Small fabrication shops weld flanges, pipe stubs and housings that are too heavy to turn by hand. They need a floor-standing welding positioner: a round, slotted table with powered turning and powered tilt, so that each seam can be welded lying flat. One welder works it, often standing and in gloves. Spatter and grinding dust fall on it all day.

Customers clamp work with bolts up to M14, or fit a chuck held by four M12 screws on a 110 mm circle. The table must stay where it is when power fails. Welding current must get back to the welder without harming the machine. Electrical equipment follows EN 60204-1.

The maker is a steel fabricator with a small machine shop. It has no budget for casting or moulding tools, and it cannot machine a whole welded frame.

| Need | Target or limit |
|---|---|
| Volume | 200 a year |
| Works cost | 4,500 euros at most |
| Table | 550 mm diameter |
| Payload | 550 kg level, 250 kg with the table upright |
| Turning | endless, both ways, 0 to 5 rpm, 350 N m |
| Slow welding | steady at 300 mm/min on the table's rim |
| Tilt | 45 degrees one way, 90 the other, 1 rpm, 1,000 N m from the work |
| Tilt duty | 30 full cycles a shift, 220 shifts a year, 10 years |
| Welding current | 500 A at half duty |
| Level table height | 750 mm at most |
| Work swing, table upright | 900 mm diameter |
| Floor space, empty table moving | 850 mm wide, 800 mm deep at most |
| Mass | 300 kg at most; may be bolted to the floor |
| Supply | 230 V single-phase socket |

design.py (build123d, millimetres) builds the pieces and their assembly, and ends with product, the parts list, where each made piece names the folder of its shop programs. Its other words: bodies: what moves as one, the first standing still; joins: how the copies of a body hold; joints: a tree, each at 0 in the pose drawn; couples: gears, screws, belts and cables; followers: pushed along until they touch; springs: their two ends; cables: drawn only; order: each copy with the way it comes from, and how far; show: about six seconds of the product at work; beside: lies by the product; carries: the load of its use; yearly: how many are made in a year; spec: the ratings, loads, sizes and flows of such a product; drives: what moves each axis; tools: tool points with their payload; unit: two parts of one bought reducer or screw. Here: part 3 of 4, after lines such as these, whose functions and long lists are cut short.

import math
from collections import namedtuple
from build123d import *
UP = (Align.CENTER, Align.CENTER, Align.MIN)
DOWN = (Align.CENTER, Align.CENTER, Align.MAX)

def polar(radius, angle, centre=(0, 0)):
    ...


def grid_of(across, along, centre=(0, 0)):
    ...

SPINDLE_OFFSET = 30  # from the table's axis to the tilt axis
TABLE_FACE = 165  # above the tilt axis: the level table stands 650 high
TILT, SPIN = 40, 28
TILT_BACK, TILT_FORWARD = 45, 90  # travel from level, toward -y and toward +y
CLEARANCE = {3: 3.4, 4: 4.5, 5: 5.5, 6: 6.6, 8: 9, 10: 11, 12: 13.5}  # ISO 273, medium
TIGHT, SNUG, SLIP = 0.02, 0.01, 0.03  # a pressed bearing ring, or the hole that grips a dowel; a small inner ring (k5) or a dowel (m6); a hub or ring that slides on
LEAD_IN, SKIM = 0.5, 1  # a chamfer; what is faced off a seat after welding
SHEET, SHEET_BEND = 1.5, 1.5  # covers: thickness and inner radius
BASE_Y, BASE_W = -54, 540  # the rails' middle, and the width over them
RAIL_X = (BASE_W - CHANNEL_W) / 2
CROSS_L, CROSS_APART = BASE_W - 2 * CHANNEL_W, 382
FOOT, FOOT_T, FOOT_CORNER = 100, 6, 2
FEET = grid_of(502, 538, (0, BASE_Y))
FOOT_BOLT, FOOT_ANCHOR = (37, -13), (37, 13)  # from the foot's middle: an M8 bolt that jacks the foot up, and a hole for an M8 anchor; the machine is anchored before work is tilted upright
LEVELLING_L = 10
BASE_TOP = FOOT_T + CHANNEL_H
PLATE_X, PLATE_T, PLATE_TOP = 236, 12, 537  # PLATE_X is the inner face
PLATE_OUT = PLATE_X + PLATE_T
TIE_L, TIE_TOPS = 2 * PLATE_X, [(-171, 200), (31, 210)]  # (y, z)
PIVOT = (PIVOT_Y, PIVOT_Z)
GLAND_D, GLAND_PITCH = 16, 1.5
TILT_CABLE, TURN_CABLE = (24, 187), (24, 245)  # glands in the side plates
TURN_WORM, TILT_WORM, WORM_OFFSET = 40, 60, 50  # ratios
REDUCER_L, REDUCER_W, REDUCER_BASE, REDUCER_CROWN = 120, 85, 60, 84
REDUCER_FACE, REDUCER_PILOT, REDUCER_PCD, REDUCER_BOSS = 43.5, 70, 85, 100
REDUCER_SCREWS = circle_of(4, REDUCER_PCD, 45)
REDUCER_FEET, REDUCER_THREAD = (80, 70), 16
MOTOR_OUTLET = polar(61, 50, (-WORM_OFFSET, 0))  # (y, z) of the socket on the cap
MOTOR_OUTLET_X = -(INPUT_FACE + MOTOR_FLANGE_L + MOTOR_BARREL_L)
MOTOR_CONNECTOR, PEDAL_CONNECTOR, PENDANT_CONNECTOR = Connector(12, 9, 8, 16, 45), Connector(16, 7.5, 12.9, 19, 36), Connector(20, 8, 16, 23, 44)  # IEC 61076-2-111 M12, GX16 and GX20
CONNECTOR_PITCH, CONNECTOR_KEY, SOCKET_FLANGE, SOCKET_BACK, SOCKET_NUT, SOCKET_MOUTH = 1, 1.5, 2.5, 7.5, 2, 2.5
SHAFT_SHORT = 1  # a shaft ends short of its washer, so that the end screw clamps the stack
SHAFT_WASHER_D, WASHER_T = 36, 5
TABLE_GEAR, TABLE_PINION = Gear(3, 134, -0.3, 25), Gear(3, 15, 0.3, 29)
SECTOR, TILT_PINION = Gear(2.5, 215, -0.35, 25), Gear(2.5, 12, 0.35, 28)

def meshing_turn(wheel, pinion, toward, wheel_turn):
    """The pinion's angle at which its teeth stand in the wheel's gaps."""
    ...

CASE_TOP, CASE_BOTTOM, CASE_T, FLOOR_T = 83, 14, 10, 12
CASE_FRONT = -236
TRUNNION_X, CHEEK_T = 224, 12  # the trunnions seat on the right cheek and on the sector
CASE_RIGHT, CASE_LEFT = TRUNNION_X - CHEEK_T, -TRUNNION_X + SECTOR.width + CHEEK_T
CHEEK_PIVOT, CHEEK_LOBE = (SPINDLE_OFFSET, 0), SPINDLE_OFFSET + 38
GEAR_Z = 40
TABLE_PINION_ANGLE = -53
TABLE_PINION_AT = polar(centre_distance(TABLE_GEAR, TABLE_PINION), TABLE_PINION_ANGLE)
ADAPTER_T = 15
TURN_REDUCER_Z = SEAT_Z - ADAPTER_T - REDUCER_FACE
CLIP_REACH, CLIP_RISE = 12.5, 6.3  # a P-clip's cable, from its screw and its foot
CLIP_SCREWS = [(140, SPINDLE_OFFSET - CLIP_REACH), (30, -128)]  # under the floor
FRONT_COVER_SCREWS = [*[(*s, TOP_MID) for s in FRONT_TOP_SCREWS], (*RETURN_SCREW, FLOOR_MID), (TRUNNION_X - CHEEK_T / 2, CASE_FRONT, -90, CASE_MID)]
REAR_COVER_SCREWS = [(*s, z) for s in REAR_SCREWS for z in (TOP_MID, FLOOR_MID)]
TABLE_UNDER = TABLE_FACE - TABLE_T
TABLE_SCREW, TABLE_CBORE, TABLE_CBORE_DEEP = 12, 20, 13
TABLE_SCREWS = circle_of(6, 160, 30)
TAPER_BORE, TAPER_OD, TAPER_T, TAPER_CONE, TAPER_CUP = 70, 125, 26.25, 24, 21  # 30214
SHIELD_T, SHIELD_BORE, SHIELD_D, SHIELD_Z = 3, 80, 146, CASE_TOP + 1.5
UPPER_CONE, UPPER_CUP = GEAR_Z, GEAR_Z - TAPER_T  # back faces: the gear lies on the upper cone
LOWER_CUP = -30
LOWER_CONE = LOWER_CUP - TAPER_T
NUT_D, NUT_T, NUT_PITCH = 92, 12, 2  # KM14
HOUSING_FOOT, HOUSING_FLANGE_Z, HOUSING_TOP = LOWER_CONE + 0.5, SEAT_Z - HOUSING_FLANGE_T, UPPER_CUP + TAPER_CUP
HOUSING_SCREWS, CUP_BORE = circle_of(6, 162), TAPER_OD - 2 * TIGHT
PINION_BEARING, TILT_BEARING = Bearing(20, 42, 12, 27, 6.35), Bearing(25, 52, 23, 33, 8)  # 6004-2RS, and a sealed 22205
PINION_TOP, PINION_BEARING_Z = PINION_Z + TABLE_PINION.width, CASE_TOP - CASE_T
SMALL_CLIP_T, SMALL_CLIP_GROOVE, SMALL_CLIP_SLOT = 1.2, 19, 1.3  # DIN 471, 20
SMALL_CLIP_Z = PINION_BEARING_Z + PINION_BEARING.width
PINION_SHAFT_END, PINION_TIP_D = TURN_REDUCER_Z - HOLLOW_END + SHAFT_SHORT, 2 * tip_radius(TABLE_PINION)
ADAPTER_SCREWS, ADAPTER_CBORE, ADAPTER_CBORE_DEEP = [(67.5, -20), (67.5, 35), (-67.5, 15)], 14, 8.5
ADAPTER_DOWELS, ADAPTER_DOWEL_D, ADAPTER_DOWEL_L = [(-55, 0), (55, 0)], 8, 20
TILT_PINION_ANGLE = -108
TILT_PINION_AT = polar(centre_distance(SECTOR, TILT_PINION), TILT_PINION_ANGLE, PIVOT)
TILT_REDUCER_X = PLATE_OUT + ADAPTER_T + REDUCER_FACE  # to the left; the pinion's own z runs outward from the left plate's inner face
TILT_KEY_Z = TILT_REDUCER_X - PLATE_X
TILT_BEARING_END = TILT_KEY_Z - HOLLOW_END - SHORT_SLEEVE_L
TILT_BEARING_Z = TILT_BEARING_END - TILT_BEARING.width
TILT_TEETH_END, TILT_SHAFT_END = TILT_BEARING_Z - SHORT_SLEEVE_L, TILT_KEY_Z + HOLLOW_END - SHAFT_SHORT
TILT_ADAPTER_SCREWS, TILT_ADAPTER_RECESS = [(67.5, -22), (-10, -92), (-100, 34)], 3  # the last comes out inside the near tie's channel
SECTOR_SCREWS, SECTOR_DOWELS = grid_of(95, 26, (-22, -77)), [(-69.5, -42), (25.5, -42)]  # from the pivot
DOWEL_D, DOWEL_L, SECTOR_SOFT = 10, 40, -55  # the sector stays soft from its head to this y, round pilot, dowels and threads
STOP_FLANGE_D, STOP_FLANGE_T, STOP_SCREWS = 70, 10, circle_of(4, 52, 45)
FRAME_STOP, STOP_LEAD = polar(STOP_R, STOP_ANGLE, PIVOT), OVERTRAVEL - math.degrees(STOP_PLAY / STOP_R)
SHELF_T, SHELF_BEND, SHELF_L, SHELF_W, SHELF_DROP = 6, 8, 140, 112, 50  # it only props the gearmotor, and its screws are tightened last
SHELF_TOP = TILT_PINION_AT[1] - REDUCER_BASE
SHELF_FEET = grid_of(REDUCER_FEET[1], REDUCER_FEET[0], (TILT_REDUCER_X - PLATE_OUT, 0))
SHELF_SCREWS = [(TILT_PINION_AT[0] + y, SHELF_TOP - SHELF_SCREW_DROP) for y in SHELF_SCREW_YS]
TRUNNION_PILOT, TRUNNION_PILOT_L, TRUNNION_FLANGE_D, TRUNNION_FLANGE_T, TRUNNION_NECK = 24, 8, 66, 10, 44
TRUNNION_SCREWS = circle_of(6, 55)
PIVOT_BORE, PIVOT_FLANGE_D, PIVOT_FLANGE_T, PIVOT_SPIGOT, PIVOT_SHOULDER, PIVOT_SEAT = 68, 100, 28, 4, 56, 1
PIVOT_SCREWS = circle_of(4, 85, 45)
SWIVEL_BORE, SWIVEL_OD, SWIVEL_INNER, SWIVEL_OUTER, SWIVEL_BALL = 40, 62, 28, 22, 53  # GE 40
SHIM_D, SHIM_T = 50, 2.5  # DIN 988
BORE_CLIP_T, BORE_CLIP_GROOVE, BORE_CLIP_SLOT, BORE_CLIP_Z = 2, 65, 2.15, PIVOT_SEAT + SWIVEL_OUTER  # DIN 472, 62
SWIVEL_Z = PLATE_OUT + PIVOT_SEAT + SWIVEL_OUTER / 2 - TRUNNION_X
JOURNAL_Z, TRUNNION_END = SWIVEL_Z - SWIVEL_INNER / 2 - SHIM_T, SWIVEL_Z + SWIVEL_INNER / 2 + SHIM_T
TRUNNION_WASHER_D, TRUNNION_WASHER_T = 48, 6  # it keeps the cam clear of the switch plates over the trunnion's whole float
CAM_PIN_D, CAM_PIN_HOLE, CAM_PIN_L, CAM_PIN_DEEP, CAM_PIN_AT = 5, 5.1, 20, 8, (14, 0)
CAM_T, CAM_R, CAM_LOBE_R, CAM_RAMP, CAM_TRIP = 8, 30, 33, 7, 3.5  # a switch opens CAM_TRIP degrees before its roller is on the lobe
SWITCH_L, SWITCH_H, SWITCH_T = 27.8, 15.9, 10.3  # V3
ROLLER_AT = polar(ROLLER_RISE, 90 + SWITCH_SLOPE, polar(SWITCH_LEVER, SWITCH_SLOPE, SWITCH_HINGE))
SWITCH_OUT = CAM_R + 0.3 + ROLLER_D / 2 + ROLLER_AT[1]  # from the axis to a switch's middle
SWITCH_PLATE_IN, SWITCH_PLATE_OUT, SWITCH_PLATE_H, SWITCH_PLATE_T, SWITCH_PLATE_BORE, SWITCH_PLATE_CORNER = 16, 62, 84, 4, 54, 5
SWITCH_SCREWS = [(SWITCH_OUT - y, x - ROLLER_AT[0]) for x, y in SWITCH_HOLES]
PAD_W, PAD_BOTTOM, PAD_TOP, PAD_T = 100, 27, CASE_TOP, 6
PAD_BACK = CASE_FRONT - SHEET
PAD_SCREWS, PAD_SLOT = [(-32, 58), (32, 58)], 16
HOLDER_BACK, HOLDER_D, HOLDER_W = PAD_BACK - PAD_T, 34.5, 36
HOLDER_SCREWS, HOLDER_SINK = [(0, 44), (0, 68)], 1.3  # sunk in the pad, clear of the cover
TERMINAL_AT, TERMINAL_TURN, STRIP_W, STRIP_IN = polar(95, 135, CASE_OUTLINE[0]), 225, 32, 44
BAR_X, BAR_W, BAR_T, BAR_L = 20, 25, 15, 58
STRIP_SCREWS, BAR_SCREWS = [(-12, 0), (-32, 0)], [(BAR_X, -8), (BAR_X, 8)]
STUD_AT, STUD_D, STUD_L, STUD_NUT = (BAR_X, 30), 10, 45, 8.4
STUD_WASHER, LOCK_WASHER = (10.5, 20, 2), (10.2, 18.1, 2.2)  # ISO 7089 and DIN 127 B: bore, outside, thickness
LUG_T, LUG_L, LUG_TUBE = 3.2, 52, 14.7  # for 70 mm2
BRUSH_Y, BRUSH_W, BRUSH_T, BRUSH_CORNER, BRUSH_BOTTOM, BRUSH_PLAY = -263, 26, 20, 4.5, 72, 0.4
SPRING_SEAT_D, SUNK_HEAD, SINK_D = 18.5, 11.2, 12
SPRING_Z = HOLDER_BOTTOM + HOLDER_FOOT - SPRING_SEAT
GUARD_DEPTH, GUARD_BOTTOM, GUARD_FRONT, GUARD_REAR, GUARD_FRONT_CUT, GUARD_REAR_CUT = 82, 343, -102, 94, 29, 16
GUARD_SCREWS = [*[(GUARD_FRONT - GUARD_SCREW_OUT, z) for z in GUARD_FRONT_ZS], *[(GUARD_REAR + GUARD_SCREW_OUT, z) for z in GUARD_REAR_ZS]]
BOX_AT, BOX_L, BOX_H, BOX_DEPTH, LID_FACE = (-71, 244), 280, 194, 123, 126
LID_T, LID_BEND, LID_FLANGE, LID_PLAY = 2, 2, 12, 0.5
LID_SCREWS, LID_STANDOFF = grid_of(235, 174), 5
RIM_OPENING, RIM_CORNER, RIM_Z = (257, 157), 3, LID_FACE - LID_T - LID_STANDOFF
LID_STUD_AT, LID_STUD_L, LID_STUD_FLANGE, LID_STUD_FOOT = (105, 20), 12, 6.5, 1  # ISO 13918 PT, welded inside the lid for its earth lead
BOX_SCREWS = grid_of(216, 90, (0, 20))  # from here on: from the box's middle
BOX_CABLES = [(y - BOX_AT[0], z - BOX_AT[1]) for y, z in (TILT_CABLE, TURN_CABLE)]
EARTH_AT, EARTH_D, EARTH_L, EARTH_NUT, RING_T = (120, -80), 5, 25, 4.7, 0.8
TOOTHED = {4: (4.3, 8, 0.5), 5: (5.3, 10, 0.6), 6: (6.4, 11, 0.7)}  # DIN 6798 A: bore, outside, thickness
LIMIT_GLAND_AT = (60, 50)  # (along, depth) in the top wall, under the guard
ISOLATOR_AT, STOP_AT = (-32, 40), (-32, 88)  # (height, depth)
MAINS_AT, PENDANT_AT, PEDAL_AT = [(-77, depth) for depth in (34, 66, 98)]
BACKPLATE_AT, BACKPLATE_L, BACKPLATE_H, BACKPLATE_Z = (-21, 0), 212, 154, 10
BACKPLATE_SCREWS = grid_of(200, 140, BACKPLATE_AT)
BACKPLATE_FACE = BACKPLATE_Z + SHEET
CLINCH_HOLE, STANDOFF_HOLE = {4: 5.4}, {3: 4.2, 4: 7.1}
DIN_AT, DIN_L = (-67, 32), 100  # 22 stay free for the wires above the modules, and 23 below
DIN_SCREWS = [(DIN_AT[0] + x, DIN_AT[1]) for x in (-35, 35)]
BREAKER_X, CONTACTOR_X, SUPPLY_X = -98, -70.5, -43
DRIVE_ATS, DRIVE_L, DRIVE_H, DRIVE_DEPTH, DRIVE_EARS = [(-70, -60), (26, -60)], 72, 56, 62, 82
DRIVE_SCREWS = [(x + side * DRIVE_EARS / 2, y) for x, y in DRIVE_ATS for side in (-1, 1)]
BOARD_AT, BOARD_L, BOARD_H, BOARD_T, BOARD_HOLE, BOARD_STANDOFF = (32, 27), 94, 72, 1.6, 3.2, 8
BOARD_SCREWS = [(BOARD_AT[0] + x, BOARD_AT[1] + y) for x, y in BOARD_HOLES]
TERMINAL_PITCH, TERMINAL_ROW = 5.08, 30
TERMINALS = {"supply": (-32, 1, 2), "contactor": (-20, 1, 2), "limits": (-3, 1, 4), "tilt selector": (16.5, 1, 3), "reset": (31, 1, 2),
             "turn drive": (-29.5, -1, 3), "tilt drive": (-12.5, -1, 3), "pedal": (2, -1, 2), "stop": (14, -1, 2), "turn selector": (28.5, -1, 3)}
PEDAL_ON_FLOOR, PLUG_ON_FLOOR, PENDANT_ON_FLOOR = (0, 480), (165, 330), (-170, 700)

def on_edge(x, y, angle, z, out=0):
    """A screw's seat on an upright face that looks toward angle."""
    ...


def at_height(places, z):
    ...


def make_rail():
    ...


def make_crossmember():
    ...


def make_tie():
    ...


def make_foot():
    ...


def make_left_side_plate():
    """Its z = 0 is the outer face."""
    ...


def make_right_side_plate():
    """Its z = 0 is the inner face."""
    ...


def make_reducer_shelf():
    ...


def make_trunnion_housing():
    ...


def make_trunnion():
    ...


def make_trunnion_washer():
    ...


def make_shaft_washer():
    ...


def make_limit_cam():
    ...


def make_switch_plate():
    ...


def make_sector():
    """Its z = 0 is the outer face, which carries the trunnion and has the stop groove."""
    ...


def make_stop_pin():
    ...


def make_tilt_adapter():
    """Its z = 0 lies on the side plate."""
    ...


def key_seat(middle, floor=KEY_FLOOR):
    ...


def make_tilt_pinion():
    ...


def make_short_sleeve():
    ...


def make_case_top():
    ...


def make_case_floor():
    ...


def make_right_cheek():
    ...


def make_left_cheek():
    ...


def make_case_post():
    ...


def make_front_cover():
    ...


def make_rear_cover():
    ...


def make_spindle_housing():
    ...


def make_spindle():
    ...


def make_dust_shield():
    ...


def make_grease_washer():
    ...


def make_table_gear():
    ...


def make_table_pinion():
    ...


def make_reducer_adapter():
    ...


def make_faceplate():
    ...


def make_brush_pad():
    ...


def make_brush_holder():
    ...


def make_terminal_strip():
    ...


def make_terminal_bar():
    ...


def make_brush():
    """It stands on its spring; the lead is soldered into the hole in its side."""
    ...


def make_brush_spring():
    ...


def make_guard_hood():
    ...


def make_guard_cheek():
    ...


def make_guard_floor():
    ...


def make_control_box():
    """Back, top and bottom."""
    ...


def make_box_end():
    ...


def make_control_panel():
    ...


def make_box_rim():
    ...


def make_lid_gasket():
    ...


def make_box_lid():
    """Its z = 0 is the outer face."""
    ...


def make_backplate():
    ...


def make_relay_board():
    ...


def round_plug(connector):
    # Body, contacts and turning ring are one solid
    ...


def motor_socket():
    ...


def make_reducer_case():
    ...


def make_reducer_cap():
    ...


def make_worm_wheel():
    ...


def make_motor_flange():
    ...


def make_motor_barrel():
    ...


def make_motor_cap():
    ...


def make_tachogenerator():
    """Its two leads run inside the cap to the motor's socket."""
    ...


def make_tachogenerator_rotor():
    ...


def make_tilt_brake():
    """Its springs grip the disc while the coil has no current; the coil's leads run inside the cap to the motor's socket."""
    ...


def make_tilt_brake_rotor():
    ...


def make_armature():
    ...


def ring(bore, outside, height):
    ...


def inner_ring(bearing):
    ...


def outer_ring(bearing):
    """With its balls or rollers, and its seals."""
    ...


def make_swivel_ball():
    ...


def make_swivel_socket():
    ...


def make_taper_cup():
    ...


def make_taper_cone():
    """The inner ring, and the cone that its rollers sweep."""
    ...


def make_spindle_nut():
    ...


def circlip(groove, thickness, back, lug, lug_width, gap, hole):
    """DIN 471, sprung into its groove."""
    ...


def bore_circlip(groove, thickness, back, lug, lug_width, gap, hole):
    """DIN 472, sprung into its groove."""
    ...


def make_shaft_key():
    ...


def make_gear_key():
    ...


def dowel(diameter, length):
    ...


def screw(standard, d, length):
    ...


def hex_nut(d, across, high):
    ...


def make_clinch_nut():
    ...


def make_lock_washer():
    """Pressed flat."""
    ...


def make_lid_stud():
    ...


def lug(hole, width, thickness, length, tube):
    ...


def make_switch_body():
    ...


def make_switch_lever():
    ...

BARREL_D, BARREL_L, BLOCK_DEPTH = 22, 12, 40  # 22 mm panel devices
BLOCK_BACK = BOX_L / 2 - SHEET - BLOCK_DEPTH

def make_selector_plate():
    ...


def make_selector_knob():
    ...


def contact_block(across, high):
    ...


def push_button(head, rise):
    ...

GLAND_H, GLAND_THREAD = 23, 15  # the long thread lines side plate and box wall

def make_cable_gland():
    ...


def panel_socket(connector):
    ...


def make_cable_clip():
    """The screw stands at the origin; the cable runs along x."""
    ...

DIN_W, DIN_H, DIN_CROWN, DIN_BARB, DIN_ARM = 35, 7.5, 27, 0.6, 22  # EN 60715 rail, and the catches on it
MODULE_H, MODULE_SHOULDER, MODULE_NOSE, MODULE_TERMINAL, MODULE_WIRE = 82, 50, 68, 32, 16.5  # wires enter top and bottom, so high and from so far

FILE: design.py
def make_din_rail():
    with BuildPart() as rail:
        with BuildSketch(Plane.YZ):
            Rectangle(DIN_CROWN, DIN_H, align=(Align.CENTER, Align.MIN))
            with Locations((0, DIN_H)):
                Rectangle(DIN_W, 1, align=(Align.CENTER, Align.MAX))
            with Locations((0, 1)):
                Rectangle(DIN_CROWN - 2, DIN_H, align=(Align.CENTER, Align.MIN), mode=Mode.SUBTRACT)
        extrude(amount=DIN_L / 2, both=True)
        with Locations(*[(x - DIN_AT[0], 0) for x, _ in DIN_SCREWS]):
            Hole(CLEARANCE[4] / 2)
    return rail.part


def din_module(width, toggle=False):
    with BuildPart() as module:
        with Locations((0, 0, 3)):
            Box(width, MODULE_H, MODULE_SHOULDER - 3, align=UP)
            Box(width, 45, MODULE_NOSE - 3, align=UP)
        Box(width, DIN_W - 2 * DIN_BARB, DIN_H, align=UP, mode=Mode.SUBTRACT)
        with Locations((0, 0, DIN_H)):
            Box(width, DIN_W, 1, align=DOWN, mode=Mode.SUBTRACT)
        with Locations(*[(0, way * (DIN_W / 2 - 0.5), DIN_H) for way in (-1, 1)]):  # the two catches spring on arms
            Box(width, 1, DIN_ARM - DIN_H, align=UP, mode=Mode.SUBTRACT)
        with Locations(*[(0, way * (DIN_W / 2 + 2.5)) for way in (-1, 1)]):
            Box(width, 2, DIN_ARM, align=UP, mode=Mode.SUBTRACT)
        if toggle:
            with Locations((0, 5, MODULE_NOSE)):
                Box(width - 6, 6, 9, align=UP)
    return module.part


def make_dc_drive():
    with BuildPart() as drive:
        Box(DRIVE_L, DRIVE_H, DRIVE_DEPTH - 10, align=UP)
        Box(DRIVE_EARS + 10, 16, 2, align=UP)
        with Locations(*[(0, y, 0) for y in (-20, 20)]):
            Box(DRIVE_L - 8, 12, DRIVE_DEPTH, align=UP)  # power terminals below, control terminals above
        with Locations(*[(x, 0, DRIVE_DEPTH - 10) for x in range(-28, 29, 8)]):
            Box(4, 22, 20, align=DOWN, mode=Mode.SUBTRACT)  # its heat sink's fins
        with Locations((-DRIVE_EARS / 2, 0), (DRIVE_EARS / 2, 0)):
            Hole(CLEARANCE[4] / 2)
    return drive.part


HOOD_W, HOOD_L, HOOD_H = 132, 170, 125


def make_pedal_hood():
    with BuildPart() as hood:
        with BuildSketch(Plane.YZ):
            Polygon((-HOOD_L / 2, 0), (HOOD_L / 2, 0), (HOOD_L / 2, HOOD_H), (-20, HOOD_H), (-HOOD_L / 2, 50), align=None)
        extrude(amount=HOOD_W / 2, both=True)
        with BuildSketch(Plane.YZ):
            Polygon((4 - HOOD_L / 2, 6), (HOOD_L / 2, 6), (HOOD_L / 2, HOOD_H - 4), (-18, HOOD_H - 4), (4 - HOOD_L / 2, 48), align=None)
        extrude(amount=HOOD_W / 2 - 4, both=True, mode=Mode.SUBTRACT)
    return hood.part


def make_pedal_tread():
    with BuildPart() as tread:
        with BuildSketch(Plane.YZ):
            Polygon((-60, 6), (-30, 6), (-30, 20), (60, 28), (60, 34), (-60, 30), align=None)
        extrude(amount=90 / 2, both=True)
    return tread.part


PENDANT_W, PENDANT_L, PENDANT_H, PENDANT_BOOT = 72, 280, 55, 45
PENDANT_STOP_Y, PENDANT_RESET_Y, PENDANT_SPEED_Y, PENDANT_DIRECTION_Y, *PENDANT_TILT_YS = [(k - 2.5) * 42 for k in range(6)]


def make_pendant_case():
    with BuildPart() as case:
        Box(PENDANT_W, PENDANT_L, PENDANT_H, align=UP)
        fillet(case.edges(), 6)
        with Locations(on_edge(0, -PENDANT_L / 2, -90, PENDANT_H / 2)):
            Cone(14, 7, PENDANT_BOOT, align=UP)
    return case.part


def pendant_button(collar, head, rise):
    with BuildPart() as button:
        Cylinder(collar / 2, rise / 2, align=UP)
        with Locations((0, 0, rise)):
            Cylinder(head / 2, rise / 2, align=DOWN)
        fillet(button.edges().filter_by(GeomType.CIRCLE).sort_by(Axis.Z)[-1], rise / 6)
    return button.part


def pendant_knob(grip, rise):
    with BuildPart() as knob:
        Cylinder(29 / 2, 8, align=UP)
        with BuildSketch():
            SlotOverall(26, grip, rotation=90)
        extrude(amount=rise)
        chamfer(knob.edges().group_by(Axis.Z)[-1], 1)
    return knob.part


PLUG_D, PLUG_L = 39.5, 53


def make_mains_plug():
    with BuildPart() as plug:
        Cylinder(PLUG_D / 2, 20, align=UP)
        Cone(PLUG_D / 2 - 2, 7, PLUG_L, align=UP)
        with Locations((-9.5, 0), (9.5, 0)):
            Cylinder(4.8 / 2, 19, align=DOWN)
    return plug.part


# ================================================================ places
def side(x, y=0, z=0, way=1, turn=0):
    """A frame on a face across the tilt axis; its z points along way * x."""
    return Plane((x, y, z), x_dir=(0, *polar(1, turn)), z_dir=(way, 0, 0)).location


def facing_front(y):
    return Plane.XZ.offset(-y).location


def point(frame, *at):
    return [round(v, 3) for v in (frame * Pos(*at)).position]


def heading(frame, *way):
    return [round(v, 6) for v in (frame * Pos(*way)).position - frame.position]


def on_panel(place):
    return BOX * Plane((BOX_L / 2, *place), x_dir=(0, 0, -1), z_dir=(1, 0, 0)).location


FLIP, WORLD = Rot(180, 0, 0), Location()
CRADLE = Pos(0, *PIVOT) * Rot(TILT, 0, 0) * Pos(0, -SPINDLE_OFFSET, 0)
TABLE = CRADLE * Rot(0, 0, SPIN)
TURN_MOTOR = CRADLE * Pos(*TABLE_PINION_AT, TURN_REDUCER_Z)
TURN_SHAFT = CRADLE * Pos(*TABLE_PINION_AT) * Rot(0, 0, meshing_turn(TABLE_GEAR, TABLE_PINION, TABLE_PINION_ANGLE, SPIN))
TILT_MOTOR = side(-TILT_REDUCER_X, *TILT_PINION_AT, -1)
TILT_SHAFT = side(-PLATE_X, *TILT_PINION_AT, -1, meshing_turn(SECTOR, TILT_PINION, TILT_PINION_ANGLE, TILT))
MOTORS, ADAPTER = (TURN_MOTOR, TILT_MOTOR), TURN_MOTOR * Pos(0, 0, REDUCER_FACE)
TRUNNIONS = [CRADLE * side(way * TRUNNION_X, *CHEEK_PIVOT, way) for way in (1, -1)]
PIVOTS = [side(way * PLATE_OUT, *PIVOT, way) for way in (1, -1)]
SECTOR_FACE = CRADLE * side(-TRUNNION_X, *CHEEK_PIVOT)
TAPERS = [CRADLE * Pos(0, 0, UPPER_CUP), CRADLE * Pos(0, 0, LOWER_CUP) * FLIP]
TILT_ADAPTER, STOP_PIN = side(-PLATE_OUT, *TILT_PINION_AT, -1), side(-PLATE_OUT, *FRAME_STOP, -1)

SWITCH_FACE = PIVOTS[0] * Pos(0, 0, PIVOT_FLANGE_T + SWITCH_PLATE_T)
SWITCHES = [SWITCH_FACE * Plane((way * SWITCH_OUT, -ROLLER_AT[0], SWITCH_T * (way < 0)), x_dir=(0, 1, 0), z_dir=(0, 0, way)).location for way in (1, -1)]
SHELF = Plane((-PLATE_OUT, TILT_PINION_AT[0], SHELF_TOP), x_dir=(-1, 0, 0), z_dir=(0, 1, 0)).location
PAD, HOLDER = CRADLE * facing_front(PAD_BACK), CRADLE * facing_front(HOLDER_BACK)
STRIP = CRADLE * Pos(*TERMINAL_AT, CASE_TOP) * Rot(0, 0, TERMINAL_TURN)
BRAID_LUG = STRIP * Pos(*STUD_AT, PAD_T + BAR_T) * Rot(0, 0, 104)
STUD_STACKS = [BRAID_LUG * Pos(0, 0, LUG_T), STRIP * Pos(*STUD_AT, PAD_T) * FLIP]  # on the braid's lug, and under the bar, where the welder's lug goes in
BOX = side(PLATE_OUT, *BOX_AT)
BACKPLATE = BOX * Pos(0, 0, BACKPLATE_FACE)
BOX_ENDS = [BOX * Plane((x, 0, 0), x_dir=(0, 1, 0), z_dir=(1, 0, 0)).location for x in (-BOX_L / 2, BOX_L / 2 - SHEET)]
LID_STUD = BOX * Pos(*LID_STUD_AT, LID_FACE - LID_T) * FLIP
# The cord's earth has the stud's first nut to itself; from under the second a wire goes on to backplate and frame, and from under the third to the lid's stud
EARTH_LUGS = [*[BOX * Pos(*EARTH_AT, SHEET + k * (RING_T + TOOTHED[5][2] + EARTH_NUT)) * Rot(0, 0, turn) for k, turn in enumerate((180, 125, 90))], LID_STUD * Pos(0, 0, LID_STUD_FOOT) * Rot(0, 0, -90)]
BACKPLATE_LUG, FRAME_LUG = BACKPLATE * Pos(*BACKPLATE_SCREWS[1]) * Rot(0, 0, 90), BOX * Pos(*BOX_SCREWS[1], SHEET) * Rot(0, 0, 90)
CLIPS = [CRADLE * Pos(x, y, CASE_BOTTOM) * FLIP for x, y in CLIP_SCREWS]
# The feet on the right have their holes toward +x; a foot turned over is its own mirror image
FOOT_PLACES = [Pos(x, y, FOOT_T / 2) * Rot(180 * (y > BASE_Y), 180 * (x < 0), 0) * Pos(0, 0, -FOOT_T / 2) for x, y in FEET]
PLATE_GLANDS = [side(PLATE_X, *TILT_CABLE, -1), side(PLATE_X, *TURN_CABLE, -1), side(-PLATE_OUT, *TILT_CABLE, -1)]
MAINS_GLAND, PENDANT_SOCKET, PEDAL_SOCKET = on_panel(MAINS_AT), on_panel(PENDANT_AT), on_panel(PEDAL_AT)
BOX_GLANDS = [MAINS_GLAND, BOX * on_edge(LIMIT_GLAND_AT[0], BOX_H / 2, 90, LIMIT_GLAND_AT[1])]
PEDAL, PENDANT = Pos(*PEDAL_ON_FLOOR), Pos(*PENDANT_ON_FLOOR)
PLUG = Pos(*PLUG_ON_FLOOR, PLUG_D / 2) * Rot(90, 0, 0) * Pos(0, 0, -PLUG_L)

if __name__ == "__main__":
    rail, crossmember, tie, foot = make_rail(), make_crossmember(), make_tie(), make_foot()
    case, reducer_cap, wheel, motor_flange, barrel, armature = (make() for make in (make_reducer_case, make_reducer_cap, make_worm_wheel, make_motor_flange, make_motor_barrel, make_armature))
    trunnion, trunnion_housing, trunnion_washer, shaft_washer, key = make_trunnion(), make_trunnion_housing(), make_trunnion_washer(), make_shaft_washer(), make_shaft_key()
    cup, cone, spindle_nut, short_sleeve, lock_washer = make_taper_cup(), make_taper_cone(), make_spindle_nut(), make_short_sleeve(), make_lock_washer()
    switch_plate, switch_body, switch_lever, gland, clip, clinch_nut, drive = make_switch_plate(), make_switch_body(), make_switch_lever(), make_cable_gland(), make_cable_clip(), make_clinch_nut(), make_dc_drive()
    cap = {size: screw("ISO4762", *size) for size in ((6, 12), (6, 20), (8, 16), (8, 20), (8, 25), (8, 40), (10, 25), (10, 30), (10, 35), (12, 35))}
    cover_screw, guard_screw, panel_screw = screw("ISO7380", 5, 10), screw("ISO7380", 6, 10), screw("ISO7045", 4, 6)
    assembly = Compound(children=[
        *[place * foot for place in FOOT_PLACES],  # Foot
        *[Pos(way * RAIL_X, BASE_Y, BASE_TOP) * Rot(180, 0, 90) * rail for way in (-1, 1)],  # Rail
        *[Pos(0, BASE_Y + way * CROSS_APART / 2, BASE_TOP) * FLIP * crossmember for way in (-1, 1)],  # Crossmember
        side(-PLATE_OUT) * make_left_side_plate(),  # Left side plate-1
        side(PLATE_X) * make_right_side_plate(),  # Right side plate-1
        *[Pos(0, y, z) * FLIP * tie for y, z in TIE_TOPS],  # Tie
        *[Pos(*point(place, *FOOT_BOLT)[:2], LEVELLING_L) * screw("ISO4017", 8, LEVELLING_L) for place in FOOT_PLACES],  # Levelling bolt

        *[place * case for place in MOTORS],  # Reducer case
        *[place * reducer_cap for place in MOTORS],  # Reducer cap
        *[place * wheel for place in (TURN_SHAFT * Pos(0, 0, TURN_REDUCER_Z), TILT_SHAFT * Pos(0, 0, TILT_KEY_Z))],  # Worm wheel
        *[place * motor_flange for place in MOTORS],  # Motor flange
        *[place * barrel for place in MOTORS],  # Motor barrel
        *[place * make_motor_cap() for place in MOTORS],  # Motor cap
        TURN_MOTOR * make_tachogenerator(),  # Tachogenerator-1
        TURN_MOTOR * make_tachogenerator_rotor(),  # Tachogenerator rotor-1
        TILT_MOTOR * make_tilt_brake(),  # Tilt brake-1
        TILT_MOTOR * make_tilt_brake_rotor(),  # Tilt brake rotor-1
        *[place * armature for place in MOTORS],  # Armature
        *[place * motor_socket() * round_plug(MOTOR_CONNECTOR) for place in MOTORS],  # Motor plug

        SHELF * make_reducer_shelf(),  # Reducer shelf-1
        *[side(-PLATE_OUT - SHELF_T, y, z, -1) * cap[8, 16] for y, z in SHELF_SCREWS],  # Shelf screw
        *[SHELF * on_edge(x, -SHELF_T, -90, z) * cap[8, 20] for x, z in SHELF_FEET],  # Reducer foot screw
        TILT_SHAFT * make_tilt_pinion(),  # Tilt pinion-1
        TILT_SHAFT * Pos(0, 0, TILT_BEARING_Z) * inner_ring(TILT_BEARING),  # Tilt bearing inner ring-1
        TILT_SHAFT * Pos(0, 0, TILT_BEARING_Z) * outer_ring(TILT_BEARING),  # Tilt bearing outer ring-1
        *[TILT_SHAFT * Pos(0, 0, z) * short_sleeve for z in (TILT_TEETH_END, TILT_BEARING_END)],  # Short sleeve
        TILT_ADAPTER * make_tilt_adapter(),  # Tilt adapter-1
        STOP_PIN * make_stop_pin(),  # Stop pin-1
        *[STOP_PIN * Pos(x, y, STOP_FLANGE_T) * cap[8, 20] for x, y in STOP_SCREWS],  # Stop screw
        SECTOR_FACE * make_sector(),  # Sector-1
        *[SECTOR_FACE * Pos(x, y) * FLIP * cap[10, 35] for x, y in SECTOR_SCREWS],  # Sector screw
        *[SECTOR_FACE * Pos(x, y) * dowel(DOWEL_D + SNUG, DOWEL_L) for x, y in SECTOR_DOWELS],  # Sector dowel

        *[place * trunnion for place in TRUNNIONS],  # Trunnion
        *[place * Pos(x, y, TRUNNION_FLANGE_T) * cap[6, 20] for place in TRUNNIONS for x, y in TRUNNION_SCREWS],  # Trunnion screw
        *[place * trunnion_housing for place in PIVOTS],  # Trunnion housing
        *[place * Pos(x, y) * cap[8, 40] for place in (SWITCH_FACE, PIVOTS[1] * Pos(0, 0, PIVOT_FLANGE_T)) for x, y in PIVOT_SCREWS],  # Pivot screw
        *[place * Pos(0, 0, SWIVEL_Z) * make_swivel_ball() for place in TRUNNIONS],  # Trunnion bearing inner ring
        *[place * Pos(0, 0, PIVOT_SEAT + SWIVEL_OUTER / 2) * make_swivel_socket() for place in PIVOTS],  # Trunnion bearing outer ring
        *[place * Pos(0, 0, BORE_CLIP_Z) * bore_circlip(BORE_CLIP_GROOVE, BORE_CLIP_T, 5.5, 7, 7, 12, 2.5) for place in PIVOTS],  # Trunnion circlip
        *[TRUNNIONS[1] * Pos(0, 0, z) * ring(SWIVEL_BORE, SHIM_D, SHIM_T) for z in (JOURNAL_Z, TRUNNION_END - SHIM_T)],  # Trunnion shim
        *[place * Pos(0, 0, TRUNNION_END) * trunnion_washer for place in TRUNNIONS],  # Trunnion washer
        TRUNNIONS[0] * Pos(*CAM_PIN_AT, TRUNNION_END - CAM_PIN_DEEP) * dowel(CAM_PIN_D, CAM_PIN_L),  # Cam dowel-1
        TRUNNIONS[0] * Pos(0, 0, TRUNNION_END + TRUNNION_WASHER_T) * make_limit_cam(),  # Limit cam-1
        TRUNNIONS[0] * Pos(0, 0, TRUNNION_END + TRUNNION_WASHER_T + CAM_T) * cap[10, 30],  # Cam screw-1
        *[SWITCH_FACE * place * switch_plate for place in (Pos(0, 0, -SWITCH_PLATE_T), Rot(0, 180, 0))],  # Switch plate
        *[place * switch_body for place in SWITCHES],  # Limit switch
        *[place * switch_lever for place in SWITCHES],  # Limit switch lever
        *[SWITCH_FACE * Pos(way * x, y, SWITCH_T) * screw("ISO7045", 3, 14) for way in (1, -1) for x, y in SWITCH_SCREWS],  # Switch screw

        CRADLE * Pos(0, 0, CASE_TOP - CASE_T) * make_case_top(),  # Case top-1
        CRADLE * Pos(0, 0, CASE_BOTTOM) * make_case_floor(),  # Case floor-1
        CRADLE * side(CASE_RIGHT) * make_right_cheek(),  # Right cheek-1
        CRADLE * side(CASE_LEFT - CHEEK_T) * make_left_cheek(),  # Left cheek-1
        CRADLE * facing_front(CASE_FRONT + CHEEK_T) * make_case_post(),  # Case post-1
        CRADLE * make_front_cover(),  # Front cover-1
        CRADLE * make_rear_cover(),  # Rear cover-1
        *[CRADLE * on_edge(*place, SHEET) * cover_screw for place in FRONT_COVER_SCREWS + REAR_COVER_SCREWS],  # Cover screw
        *[place * clip for place in CLIPS],  # Cable clip
        *[place * Pos(0, 0, 1.6) * cover_screw for place in CLIPS],  # Clip screw

        ADAPTER * make_reducer_adapter(),  # Reducer adapter-1
        *[place * Pos(x, y, ADAPTER_T - ADAPTER_CBORE_DEEP) * cap[8, 20] for place in (ADAPTER, TILT_ADAPTER * Pos(0, 0, ADAPTER_T) * FLIP) for x, y in REDUCER_SCREWS],  # Reducer screw
        *[ADAPTER * Pos(x, y) * FLIP * cap[8, 25] for x, y in ADAPTER_SCREWS],  # Adapter screw
        *[TILT_ADAPTER * Pos(x, y, ADAPTER_T) * cap[8, 25] for x, y in TILT_ADAPTER_SCREWS],  # Tilt adapter screw
        *[ADAPTER * Pos(x, y, ADAPTER_T + FLOOR_T - SKIM - ADAPTER_DOWEL_L) * dowel(ADAPTER_DOWEL_D + SNUG, ADAPTER_DOWEL_L) for x, y in ADAPTER_DOWELS],  # Adapter dowel
        TURN_SHAFT * make_table_pinion(),  # Table pinion-1
        TURN_SHAFT * Pos(0, 0, PINION_BEARING_Z) * inner_ring(PINION_BEARING),  # Pinion bearing inner ring-1
        TURN_SHAFT * Pos(0, 0, PINION_BEARING_Z) * outer_ring(PINION_BEARING),  # Pinion bearing outer ring-1
        TURN_SHAFT * Pos(0, 0, SMALL_CLIP_Z) * circlip(SMALL_CLIP_GROOVE, SMALL_CLIP_T, 2.6, 4, 4, 3.6, 2),  # Pinion circlip-1
        *[place * key_seat(0).location * key for place in (TURN_SHAFT * Pos(0, 0, TURN_REDUCER_Z), TILT_SHAFT * Pos(0, 0, TILT_KEY_Z))],  # Shaft key
        *[place * shaft_washer for place in (TURN_SHAFT * Pos(0, 0, PINION_SHAFT_END - SHAFT_SHORT) * FLIP, TILT_SHAFT * Pos(0, 0, TILT_SHAFT_END + SHAFT_SHORT))],  # Shaft washer
        *[place * cap[10, 25] for place in (TURN_SHAFT * Pos(0, 0, PINION_SHAFT_END - SHAFT_SHORT - WASHER_T) * FLIP, TILT_SHAFT * Pos(0, 0, TILT_SHAFT_END + SHAFT_SHORT + WASHER_T), TRUNNIONS[1] * Pos(0, 0, TRUNNION_END + TRUNNION_WASHER_T))],  # End screw

        CRADLE * make_spindle_housing(),  # Spindle housing-1
        *[CRADLE * Pos(x, y, HOUSING_FLANGE_Z) * FLIP * cap[8, 25] for x, y in HOUSING_SCREWS],  # Housing screw
        *[place * cup for place in TAPERS],  # Taper bearing cup
        *[place * cone for place in TAPERS],  # Taper bearing cone
        TABLE * make_spindle(),  # Spindle-1
        TABLE * Pos(0, 0, SHIELD_Z) * make_dust_shield(),  # Dust shield-1
        TABLE * Pos(0, 0, GEAR_Z) * make_table_gear(),  # Table gear-1
        TABLE * Pos(0, 0, GEAR_Z) * make_gear_key(),  # Gear key-1
        TABLE * Pos(0, 0, LOWER_CONE - SHEET) * make_grease_washer(),  # Grease washer-1
        *[TABLE * Pos(0, 0, LOWER_CONE - SHEET - k * NUT_T) * spindle_nut for k in (1, 2)],  # Spindle nut
        TABLE * Pos(0, 0, TABLE_UNDER) * make_faceplate(),  # Faceplate-1
        *[TABLE * Pos(x, y, TABLE_FACE - TABLE_CBORE_DEEP) * cap[12, 35] for x, y in TABLE_SCREWS],  # Faceplate screw

        PAD * make_brush_pad(),  # Brush pad-1
        *[PAD * Pos(x, y, PAD_T) * ring(6.4, 12, 1.6) for x, y in PAD_SCREWS],  # Pad washer
        *[PAD * Pos(x, y, PAD_T + 1.6) * cap[6, 20] for x, y in PAD_SCREWS],  # Pad screw
        HOLDER * make_brush_holder(),  # Brush holder-1
        *[PAD * Pos(x, y, HOLDER_SINK) * FLIP * screw("ISO10642", 5, 10) for x, y in HOLDER_SCREWS],  # Holder screw
        STRIP * make_terminal_strip(),  # Terminal strip-1
        *[STRIP * Pos(x, y, PAD_T - (SINK_D - SUNK_HEAD) / 2) * screw("ISO10642", 5, 16) for x, y in STRIP_SCREWS],  # Strip screw
        STRIP * Pos(0, 0, PAD_T) * make_terminal_bar(),  # Terminal bar-1
        *[STRIP * Pos(x, y, (SINK_D - SUNK_HEAD) / 2) * FLIP * screw("ISO10642", 5, 16) for x, y in BAR_SCREWS],  # Bar screw
        BRAID_LUG * lug(10.5, 22, LUG_T, LUG_L, LUG_TUBE),  # Braid lug-1
        *[place * ring(*STUD_WASHER) for place in STUD_STACKS],  # Return washer
        *[place * Pos(0, 0, STUD_WASHER[2]) * lock_washer for place in STUD_STACKS],  # Return spring washer
        STUD_STACKS[0] * Pos(0, 0, STUD_WASHER[2] + LOCK_WASHER[2]) * screw("ISO4017", STUD_D, STUD_L),  # Return stud-1
        STUD_STACKS[1] * Pos(0, 0, STUD_WASHER[2] + LOCK_WASHER[2]) * hex_nut(STUD_D, 16, STUD_NUT),  # Return nut-1
        CRADLE * Pos(0, BRUSH_Y, SPRING_Z) * make_brush_spring(),  # Brush spring-1
        CRADLE * Pos(0, BRUSH_Y, BRUSH_BOTTOM) * make_brush(),  # Brush-1

        side(PLATE_OUT) * make_guard_hood(),  # Guard hood-1
        side(PLATE_OUT + GUARD_DEPTH - SHEET) * make_guard_cheek(),  # Guard cheek-1
        Pos(PLATE_OUT + GUARD_DEPTH - SHEET, GUARD_REAR - SHEET, GUARD_BOTTOM) * make_guard_floor(),  # Guard floor-1
        *[side(PLATE_OUT + SHEET, y, z) * guard_screw for y, z in GUARD_SCREWS],  # Guard screw
        BOX * make_control_box(),  # Control box-1
        BOX_ENDS[0] * make_box_end(),  # Box end-1
        BOX_ENDS[1] * make_control_panel(),  # Control panel-1
        BOX * Pos(0, 0, RIM_Z) * make_box_rim(),  # Box rim-1
        *[BOX * Pos(x, y, SHEET + (RING_T + TOOTHED[6][2]) * (k == 1)) * cap[6, 12] for k, (x, y) in enumerate(BOX_SCREWS)],  # Box screw
        BOX * Pos(0, 0, RIM_Z + SHEET) * make_lid_gasket(),  # Lid gasket-1
        BOX * Pos(0, 0, LID_FACE) * FLIP * make_box_lid(),  # Box lid-1
        LID_STUD * make_lid_stud(),  # Lid earth stud-1
        *[BOX * Pos(x, y, RIM_Z) * ring(4, STANDOFF_HOLE[4], LID_STANDOFF) for x, y in LID_SCREWS],  # Lid standoff
        *[BOX * Pos(x, y, LID_FACE) * panel_screw for x, y in LID_SCREWS],  # Lid screw
        *[BOX * Pos(x, y) * ring(4, STANDOFF_HOLE[4], BACKPLATE_Z) for x, y in BACKPLATE_SCREWS],  # Backplate standoff
        BOX * Pos(*EARTH_AT) * dowel(EARTH_D, EARTH_L),  # Earth stud-1
        *[place * lug(5.3, 9.5, RING_T, 22.5, 4) for place in EARTH_LUGS],  # Earth lug
        *[place * Pos(0, 0, RING_T) * ring(*TOOTHED[5]) for place in EARTH_LUGS],  # Earth washer
        *[place * Pos(0, 0, RING_T + TOOTHED[5][2]) * hex_nut(EARTH_D, 8, EARTH_NUT) for place in EARTH_LUGS],  # Earth nut
        BACKPLATE_LUG * lug(4.3, 8.5, RING_T, 22.5, 4),  # Backplate lug-1
        BACKPLATE_LUG * Pos(0, 0, RING_T) * ring(*TOOTHED[4]),  # Backplate washer-1
        FRAME_LUG * lug(6.4, 12, RING_T, 27.5, 4),  # Frame lug-1
        FRAME_LUG * Pos(0, 0, RING_T) * ring(*TOOTHED[6]),  # Frame washer-1
        BOX * Pos(0, 0, BACKPLATE_Z) * make_backplate(),  # Backplate-1
        *[BACKPLATE * Pos(x, y, (RING_T + TOOTHED[4][2]) * (k == 1)) * screw("ISO7045", 4, 8) for k, (x, y) in enumerate(BACKPLATE_SCREWS)],  # Backplate screw
        *[BOX * Pos(x, y, BACKPLATE_Z) * FLIP * clinch_nut for x, y in DIN_SCREWS + DRIVE_SCREWS],  # Backplate nut
        *[BOX * Pos(x, y, BACKPLATE_Z) * ring(3, STANDOFF_HOLE[3], BOARD_STANDOFF) for x, y in BOARD_SCREWS],  # Board standoff
        BACKPLATE * Pos(*DIN_AT) * make_din_rail(),  # DIN rail-1
        *[BACKPLATE * Pos(x, y, z) * panel_screw for x, y, z in at_height(DIN_SCREWS, 1) + at_height(DRIVE_SCREWS, 2)],  # Device screw
        BACKPLATE * Pos(BREAKER_X, DIN_AT[1]) * din_module(36, toggle=True),  # Breaker-1
        BACKPLATE * Pos(CONTACTOR_X, DIN_AT[1]) * din_module(18),  # Contactor-1
        BACKPLATE * Pos(SUPPLY_X, DIN_AT[1]) * din_module(35),  # Power supply-1
        *[BACKPLATE * Pos(x, y) * drive for x, y in DRIVE_ATS],  # DC drive
        BOX * Pos(*BOARD_AT, BACKPLATE_Z + BOARD_STANDOFF) * make_relay_board(),  # Relay board-1
        *[BOX * Pos(x, y, BACKPLATE_Z + BOARD_STANDOFF + BOARD_T) * screw("ISO7045", 3, 6) for x, y in BOARD_SCREWS],  # Board screw
        on_panel(ISOLATOR_AT) * make_selector_plate(),  # Isolator plate-1
        on_panel(ISOLATOR_AT) * make_selector_knob(),  # Isolator knob-1
        on_panel(ISOLATOR_AT) * contact_block(43, 43),  # Isolator contacts-1
        on_panel(STOP_AT) * push_button(40, 39),  # Stop button-1
        on_panel(STOP_AT) * contact_block(30, 40),  # Stop contacts-1
        *[place * gland for place in PLATE_GLANDS + BOX_GLANDS],  # Cable gland
        *[place * Pos(0, 0, -SHEET) * FLIP * hex_nut(GLAND_D, 22, 5) for place in BOX_GLANDS],  # Gland nut
        PEDAL_SOCKET * panel_socket(PEDAL_CONNECTOR),  # Pedal socket-1
        PEDAL_SOCKET * hex_nut(PEDAL_CONNECTOR.thread, 18, SOCKET_NUT),  # Pedal socket nut-1
        PEDAL_SOCKET * Pos(0, 0, SOCKET_MOUTH) * round_plug(PEDAL_CONNECTOR),  # Pedal plug-1
        PENDANT_SOCKET * panel_socket(PENDANT_CONNECTOR),  # Pendant socket-1
        PENDANT_SOCKET * hex_nut(PENDANT_CONNECTOR.thread, 23, SOCKET_NUT),  # Pendant socket nut-1
        PENDANT_SOCKET * Pos(0, 0, SOCKET_MOUTH) * round_plug(PENDANT_CONNECTOR),  # Pendant plug-1
        PEDAL * make_pedal_hood(),  # Pedal hood-1
        PEDAL * make_pedal_tread(),  # Pedal tread-1
        PENDANT * make_pendant_case(),  # Pendant case-1
        PENDANT * Pos(0, PENDANT_STOP_Y, PENDANT_H) * pendant_button(BARREL_D, 40, 26),  # Pendant stop button-1
        PENDANT * Pos(0, PENDANT_RESET_Y, PENDANT_H) * pendant_button(29, BARREL_D, 10),  # Pendant reset button-1
        PENDANT * Pos(0, PENDANT_SPEED_Y, PENDANT_H) * pendant_knob(24, 22),  # Pendant speed knob-1
        PENDANT * Pos(0, PENDANT_DIRECTION_Y, PENDANT_H) * pendant_knob(8, 24),  # Pendant direction knob-1
        *[PENDANT * Pos(0, y, PENDANT_H) * pendant_button(29, BARREL_D, 10) for y in PENDANT_TILT_YS],  # Pendant tilt button
        PLUG * make_mains_plug(),  # Mains plug-1
    ])


# ================================================================ the product
def made(material, finish, *names):
    return {name: {"folder": name.lower().replace(" ", "_"), "material": material, "finish": finish} for name in names}


def standard(designation, finish, *names):
    return {name: {"bought": designation, "finish": finish} for name in names}


def unit(designation, material, finish, grams, *threads, **more):
    return {"bought": designation, "material": material, "finish": finish, "grams": grams, **({"threads": list(threads)} if threads else {}), **more}


def thread(male, d, pitch, start, end):
    return {"male": male, "d": d, "pitch": pitch, "from": list(start), "to": list(end)}


def coupling(male, connector, frame=WORLD):
    return thread(male, connector.thread, CONNECTOR_PITCH, point(frame, 0, 0, 0), point(frame, 0, 0, connector.stub))


def copies(name, *numbers):
    return [f"{name}-{k}" for k in numbers]


def span(name, last, first=1):
    return copies(name, *range(first, last + 1))


def put(names, way=None, travel=60, **more):
    return {"put": [names] if isinstance(names, str) else names, **({"from": list(way), "travel": travel} if way else {}), **more}


def group(name, *steps):
    return {"group": name, "steps": list(steps)}


def hinge(name, on, moves, frame, at, axis, **more):
    return {"name": name, "type": "hinge", "on": on, "moves": moves, "at": point(frame, *at), "axis": heading(frame, *axis), **more}


def run(frame, corners, body="frame"):
    return [(body, Vector(point(frame, *corner))) for corner in corners]


def cable(d, finish, *runs):
    """Straight between its corners, which are rounded to four diameters where there is room."""
    bodies, corners = zip(*[corner for part in runs for corner in part])
    legs = [b - a for a, b in zip(corners, corners[1:])]
    ways = [leg.normalized() for leg in legs]
    through = [(bodies[0], corners[0], ways[0])]
    for k in range(1, len(legs)):
        room = min(legs[k - 1].length * (0.95 if k == 1 else 0.49), legs[k].length * (0.95 if k == len(legs) - 1 else 0.49))
        back = min(4 * d * math.tan(math.radians(ways[k - 1].get_angle(ways[k]) / 2)), room)
        through += [(bodies[k], corners[k] - ways[k - 1] * back, ways[k - 1]), (bodies[k], corners[k] + ways[k] * back, ways[k])] if back > 0.1 else [(bodies[k], corners[k], ways[k])]
    through.append((bodies[-1], corners[-1], ways[-1]))
    return {"d": d, "finish": finish, "through": [[body, [round(v, 2) for v in at], [round(v, 4) for v in way]] for body, at, way in through]}


def terminal(name, pole, height):
    """Down from height beside the board, and into the mouth of one pole of a terminal block."""
    x, row, poles = TERMINALS[name]
    x, z = BOARD_AT[0] + x + row * ((poles - 1) / 2 - pole) * TERMINAL_PITCH, BACKPLATE_Z + BOARD_STANDOFF + BOARD_T + 4
    return [(x, BOARD_AT[1] + row * (TERMINAL_ROW + out), level) for out, level in ((13, height), (13, z), (4.6, z))]


def wires(colour, name, start, height):
    """One wire to each pole of a terminal block; start(k) gives its way from a device up to height."""
    return [cable(2, f"{colour} plastic", run(BOX, [*start(k - (TERMINALS[name][2] - 1) / 2, height + 2.5 * k), *terminal(name, k, height + 2.5 * k)])) for k in range(TERMINALS[name][2])]


def from_top(at):
    return lambda k, height: [(at[0] + 5 * k, *at[1:]), (at[0] + 5 * k, at[1], height)]


def module_terminal(x, row, height):
    """Out of a terminal in a module's top or bottom face, and up to height."""
    face, z = DIN_AT[1] + row * MODULE_H / 2, BACKPLATE_FACE + MODULE_TERMINAL
    return [(x, face, z), (x, face + row * MODULE_WIRE, z), (x, face + row * MODULE_WIRE, height)]


def from_module(x):
    return lambda k, height: module_terminal(x + 5 * k, 1, height)

def drive_terminal(k, x, row):
    return DRIVE_ATS[k][0] + x, DRIVE_ATS[k][1] + row * 20, BACKPLATE_FACE + DRIVE_DEPTH


def arch(a, b, height):
    """From one terminal up toward the lid, across, and down to the other."""
    return [a, (*a[:2], height), (*b[:2], height), b]


def from_panel(place, back=BLOCK_BACK):
    return lambda k, height: [(back, place[0] + 7 * k, place[1]), (back - 12, place[0] + 7 * k, place[1]), (back - 24, place[0] + 7 * k, height)]


def pendant_pin(pin, x):
    """From one of the pins on the back of the pendant's socket, ten round four, straight out to x."""
    place = polar(6, 36 * pin, PENDANT_AT) if pin < 10 else polar(2.4, 90 * pin, PENDANT_AT)
    return [(BOX_L / 2 - SHEET - SOCKET_BACK, *place), (x, *place)]


def from_pendant(middle):
    def start(k, height):
        way = pendant_pin(round(middle + k), BLOCK_BACK - 10 - 1.5 * (middle + k))
        return [*way, (*way[-1][:2], height)]

    return start


LIMIT_CABLE = [(LIMIT_GLAND_AT[0], BOX_H / 2 + out, LIMIT_GLAND_AT[1]) for out in (40, -GLAND_THREAD - 2)]


def limit_cores(pole):
    """One core of the limit switches' cable: from its switch to the sheath, and from the sheath's other end to the board."""
    x, y, z = point(SWITCHES[pole // 2], *((-9, -13), (19, 4.5))[pole % 2], SWITCH_T / 2)
    along, depth = LIMIT_GLAND_AT[0] + (1.2, -1.2)[pole // 2], LIMIT_GLAND_AT[1] + (-1.2, 1.2)[pole % 2]
    top, end = (place[1] for place in LIMIT_CABLE)
    return [cable(2, "red plastic", run(WORLD, [(x + 2.4, y, z), (PLATE_OUT + depth, y, z)]), run(BOX, [(along, top + 15, depth), (along, top, depth)])),
            cable(2, "red plastic", run(BOX, [(along, end, depth), (along, end - 7, depth), *terminal("limits", pole, depth)]))]


TURN_ARCH = arch(drive_terminal(0, 18, -1), (*BOX_CABLES[1], 0), 108)[:3]
TACHO_BRANCH = tuple(Vector(TURN_ARCH[1]) * 0.7 + Vector(TURN_ARCH[2]) * 0.3)  # where the tachogenerator's pair leaves the motor's cable
TILT_ARCH = arch(drive_terminal(1, 18, -1), (*BOX_CABLES[0], 0), 104)[:3]
BRAKE_BRANCH = tuple(Vector(TILT_ARCH[1]) * 0.5 + Vector(TILT_ARCH[2]) * 0.5)  # and the brake's pair the tilt motor's

FRAME_PAINT, MOTOR_PAINT, BLACK = "#6f778f paint", "#1f3556 paint", "blackened steel"
GEARMOTOR = f"DC gear motor 180 V 400 W 1800 rpm with self-locking worm gearbox size 50, {TURN_WORM} to 1 with tachogenerator 20 V at 1000 rpm for the table, {TILT_WORM} to 1 with enclosed spring-applied brake 4 N m, 205 V DC, for the tilt"
SMALL_BEARING, ROLLER_BEARING = "ball bearing 6004-2RS, 20 x 42 x 12", "spherical roller bearing 22205, sealed (BS2-2205-2RS), 25 x 52 x 23"
SWIVEL = "spherical plain bearing GE 40 UK-2RS, PTFE-lined, 40 x 62 x 28"
PENDANT_STATION = ("six-way pendant control station with latching mushroom stop (1 NC), reset (1 NO), 10k speed potentiometer, 1-0-2 direction selector "
                   "and two interlocked hold-to-run tilt buttons (1 NO each), 24 V 3 A, on 3 m of screened cable 14 x 0.25 mm2")
TAPER = "taper roller bearing 30214, 70 x 125 x 26.25"
LIMIT_SWITCH = "lever microswitch V3, roller lever 25 mm, 5 A 250 V"
ISOLATOR, STOP = "isolator switch 16 A 250 V, 0-1, 2-pole, 22 mm fixing", "latching mushroom stop switch, 22 mm fixing, 40 mm head, 1 NC block, 24 V 3 A"
FOOT_SWITCH, GLAND = "hooded foot switch, 1 NO, 10 A", "nylon cable gland M16 x 1.5 with 15 mm thread, cable 4.5 to 10 mm"
SOCKETS = [("Pedal", "GX16 panel socket, 2-pole, keyed, 7 A, with its nut", PEDAL_CONNECTOR, 11.7), ("Pendant", "GX20 panel socket, 14-pole, keyed, 3 A, with its nut", PENDANT_CONNECTOR, 19)]
BARREL_THREAD, BLOCK_THREAD = thread(True, BARREL_D, 1.5, (0, 0, -0.5), (0, 0, -BARREL_L)), thread(False, BARREL_D, 1.5, (0, 0, -SHEET), (0, 0, -SHEET - BARREL_L))
REDUCER_THREADS = [*[thread(False, 8, 1.25, (x, y, way * REDUCER_FACE), (x, y, way * (REDUCER_FACE - REDUCER_THREAD))) for way in (1, -1) for x, y in REDUCER_SCREWS],
                   *[thread(False, 8, 1.25, (x, REDUCER_BASE, z), (x, REDUCER_BASE - REDUCER_THREAD, z)) for x, z in grid_of(*REDUCER_FEET)]]
X, Y, Z, LEFT, FRONT, BELOW = (1, 0, 0), (0, 1, 0), (0, 0, 1), (-1, 0, 0), (0, -1, 0), (0, 0, -1)
TOP, UNDER, FORE, AFT = (heading(CRADLE, *way) for way in (Z, BELOW, FRONT, Y))
MOTOR_PARTS = ("Reducer case", "Reducer cap", "Worm wheel", "Motor flange", "Motor barrel", "Armature", "Motor cap")
TURN_MOTOR_PARTS = [f"{name}-1" for name in (*MOTOR_PARTS, "Tachogenerator", "Tachogenerator rotor")]
TILT_MOTOR_PARTS = [*[f"{name}-2" for name in MOTOR_PARTS], "Tilt brake-1", "Tilt brake rotor-1"]
PENDANT_PARTS = [*[f"Pendant {name}-1" for name in ("case", "stop button", "reset button", "speed knob", "direction knob")], *span("Pendant tilt button", 2)]
EARTH_JOINTS = [("Backplate", 4, 0.14), ("Earth", 5, 0.26), ("Frame", 6, 0.36)]  # thread, and its washer's grams
TILT_RANGE = [-TILT - TILT_FORWARD, TILT_BACK - TILT]
CABLE_Z = CASE_BOTTOM - CLIP_RISE
OUTLET = (MOTOR_OUTLET_X + MOTOR_CONNECTOR.length, *MOTOR_OUTLET)

product = {
    "name": "Welding positioner, 550 mm table, powered tilt",
    "yearly": 200,
    "pieces": {
        **made("mild steel S235", FRAME_PAINT, "Foot", "Rail", "Crossmember", "Tie", "Left side plate", "Right side plate", "Case top", "Case floor", "Right cheek", "Left cheek", "Case post"),
        **made("steel DC01", FRAME_PAINT, "Front cover", "Rear cover", "Guard hood", "Guard cheek", "Guard floor"),
        **made("steel DC01", "white paint", "Control box", "Box end", "Control panel", "Box rim", "Box lid"),
        **made("foam", "black rubber", "Lid gasket"),
        **made("structural steel S355", "black paint", "Reducer shelf"),
        **made("mild steel S235", "zinc steel", "Trunnion washer", "Shaft washer", "Limit cam", "Switch plate", "Brush holder"),
        **made("steel C45", BLACK, "Trunnion", "Trunnion housing", "Spindle housing", "Table gear", "Short sleeve", "Reducer adapter", "Tilt adapter", "Stop pin"),
        **made("alloy steel 42CrMo4", BLACK, "Tilt pinion", "Table pinion", "Sector"),  # teeth induction-hardened
        **made("steel C45", "bright steel", "Spindle"),
        **made("structural steel S355", "bright steel", "Faceplate"),
        **made("galvanised steel DX51D", "zinc steel", "Backplate", "Grease washer"),
        **made("copper", "tin", "Brush", "Terminal bar"),
        **made("rubber NBR", "black rubber", "Dust shield"),
        **made("phenolic laminate", "#b4b0a6 plastic", "Brush pad", "Terminal strip"),
        **made("stainless steel 304", "stainless steel", "Brush spring"),
        **made("FR4", "green", "Relay board"),
        "Reducer case": unit(GEARMOTOR, "aluminium", "aluminium", 1900, *REDUCER_THREADS),
        "Reducer cap": unit(GEARMOTOR, "rubber NBR", "black rubber", 10),
        "Worm wheel": unit(GEARMOTOR, "bronze on a steel hub", "steel", 1200),
        "Motor flange": unit(GEARMOTOR, "aluminium", "aluminium", 450),
        "Motor barrel": unit(GEARMOTOR, "steel with ferrite magnets", MOTOR_PAINT, 3300),
        "Motor cap": unit(GEARMOTOR, "aluminium", "black paint", 500, coupling(True, MOTOR_CONNECTOR, motor_socket())),
        "Tachogenerator": unit(GEARMOTOR, "steel with ferrite magnets", "black paint", 85),
        "Tachogenerator rotor": unit(GEARMOTOR, "steel and copper", "steel", 60),
        "Tilt brake": unit(GEARMOTOR, "steel and copper", "black paint", 850),
        "Tilt brake rotor": unit(GEARMOTOR, "aluminium with friction linings", "aluminium", 80),
        "Armature": unit(GEARMOTOR, "steel and copper", "steel", 3100),
        "Taper bearing cup": unit(TAPER, "bearing steel 100Cr6", "ground steel", 412),
        "Taper bearing cone": unit(TAPER, "bearing steel 100Cr6", "ground steel", 838),
        "Pinion bearing inner ring": unit(SMALL_BEARING, "bearing steel 100Cr6", "ground steel", 20),
        "Pinion bearing outer ring": unit(SMALL_BEARING, "bearing steel 100Cr6", BLACK, 49),
        "Tilt bearing inner ring": unit(ROLLER_BEARING, "bearing steel 100Cr6", "ground steel", 65),
        "Tilt bearing outer ring": unit(ROLLER_BEARING, "bearing steel 100Cr6", BLACK, 165),
        "Trunnion bearing inner ring": unit(SWIVEL, "bearing steel 100Cr6", "ground steel", 160),
        "Trunnion bearing outer ring": unit(SWIVEL, "bearing steel 100Cr6", "ground steel", 150),
        "Trunnion shim": unit("shim ring 40 x 50 x 2.5, steel, DIN 988", "spring steel", "bright steel", 14),
        "Spindle nut": unit("slotted lock nut KM14, M70 x 2", "steel", BLACK, 230, thread(False, TAPER_BORE, NUT_PITCH, (0, 0, 0), (0, 0, NUT_T))),
        "Trunnion circlip": unit("bore circlip DIN 472 62 x 2, groove 65 x 2.15", "spring steel", BLACK, 11),
        "Pinion circlip": unit("shaft circlip DIN 471 20 x 1.2, groove 19 x 1.3", "spring steel", BLACK, 1.3),
        "Shaft key": unit("parallel key DIN6885 A 8 x 7 x 50, steel C45", "steel C45", "bright steel", 21),
        "Gear key": unit("parallel key DIN6885 B 20 x 12 x 25, steel C45", "steel C45", "bright steel", 47),
        "Sector dowel": unit("hardened dowel pin 10 m6 x 40, steel, ISO 8734", "hardened steel, 60 HRC", "ground steel", 24.6),
        "Adapter dowel": unit("hardened dowel pin 8 m6 x 20, steel, ISO 8734", "hardened steel, 60 HRC", "ground steel", 7.9),
        **standard("ISO2338 5x20", "steel", "Cam dowel"),
        **standard("ISO4017 M8x10", "zinc steel", "Levelling bolt"),
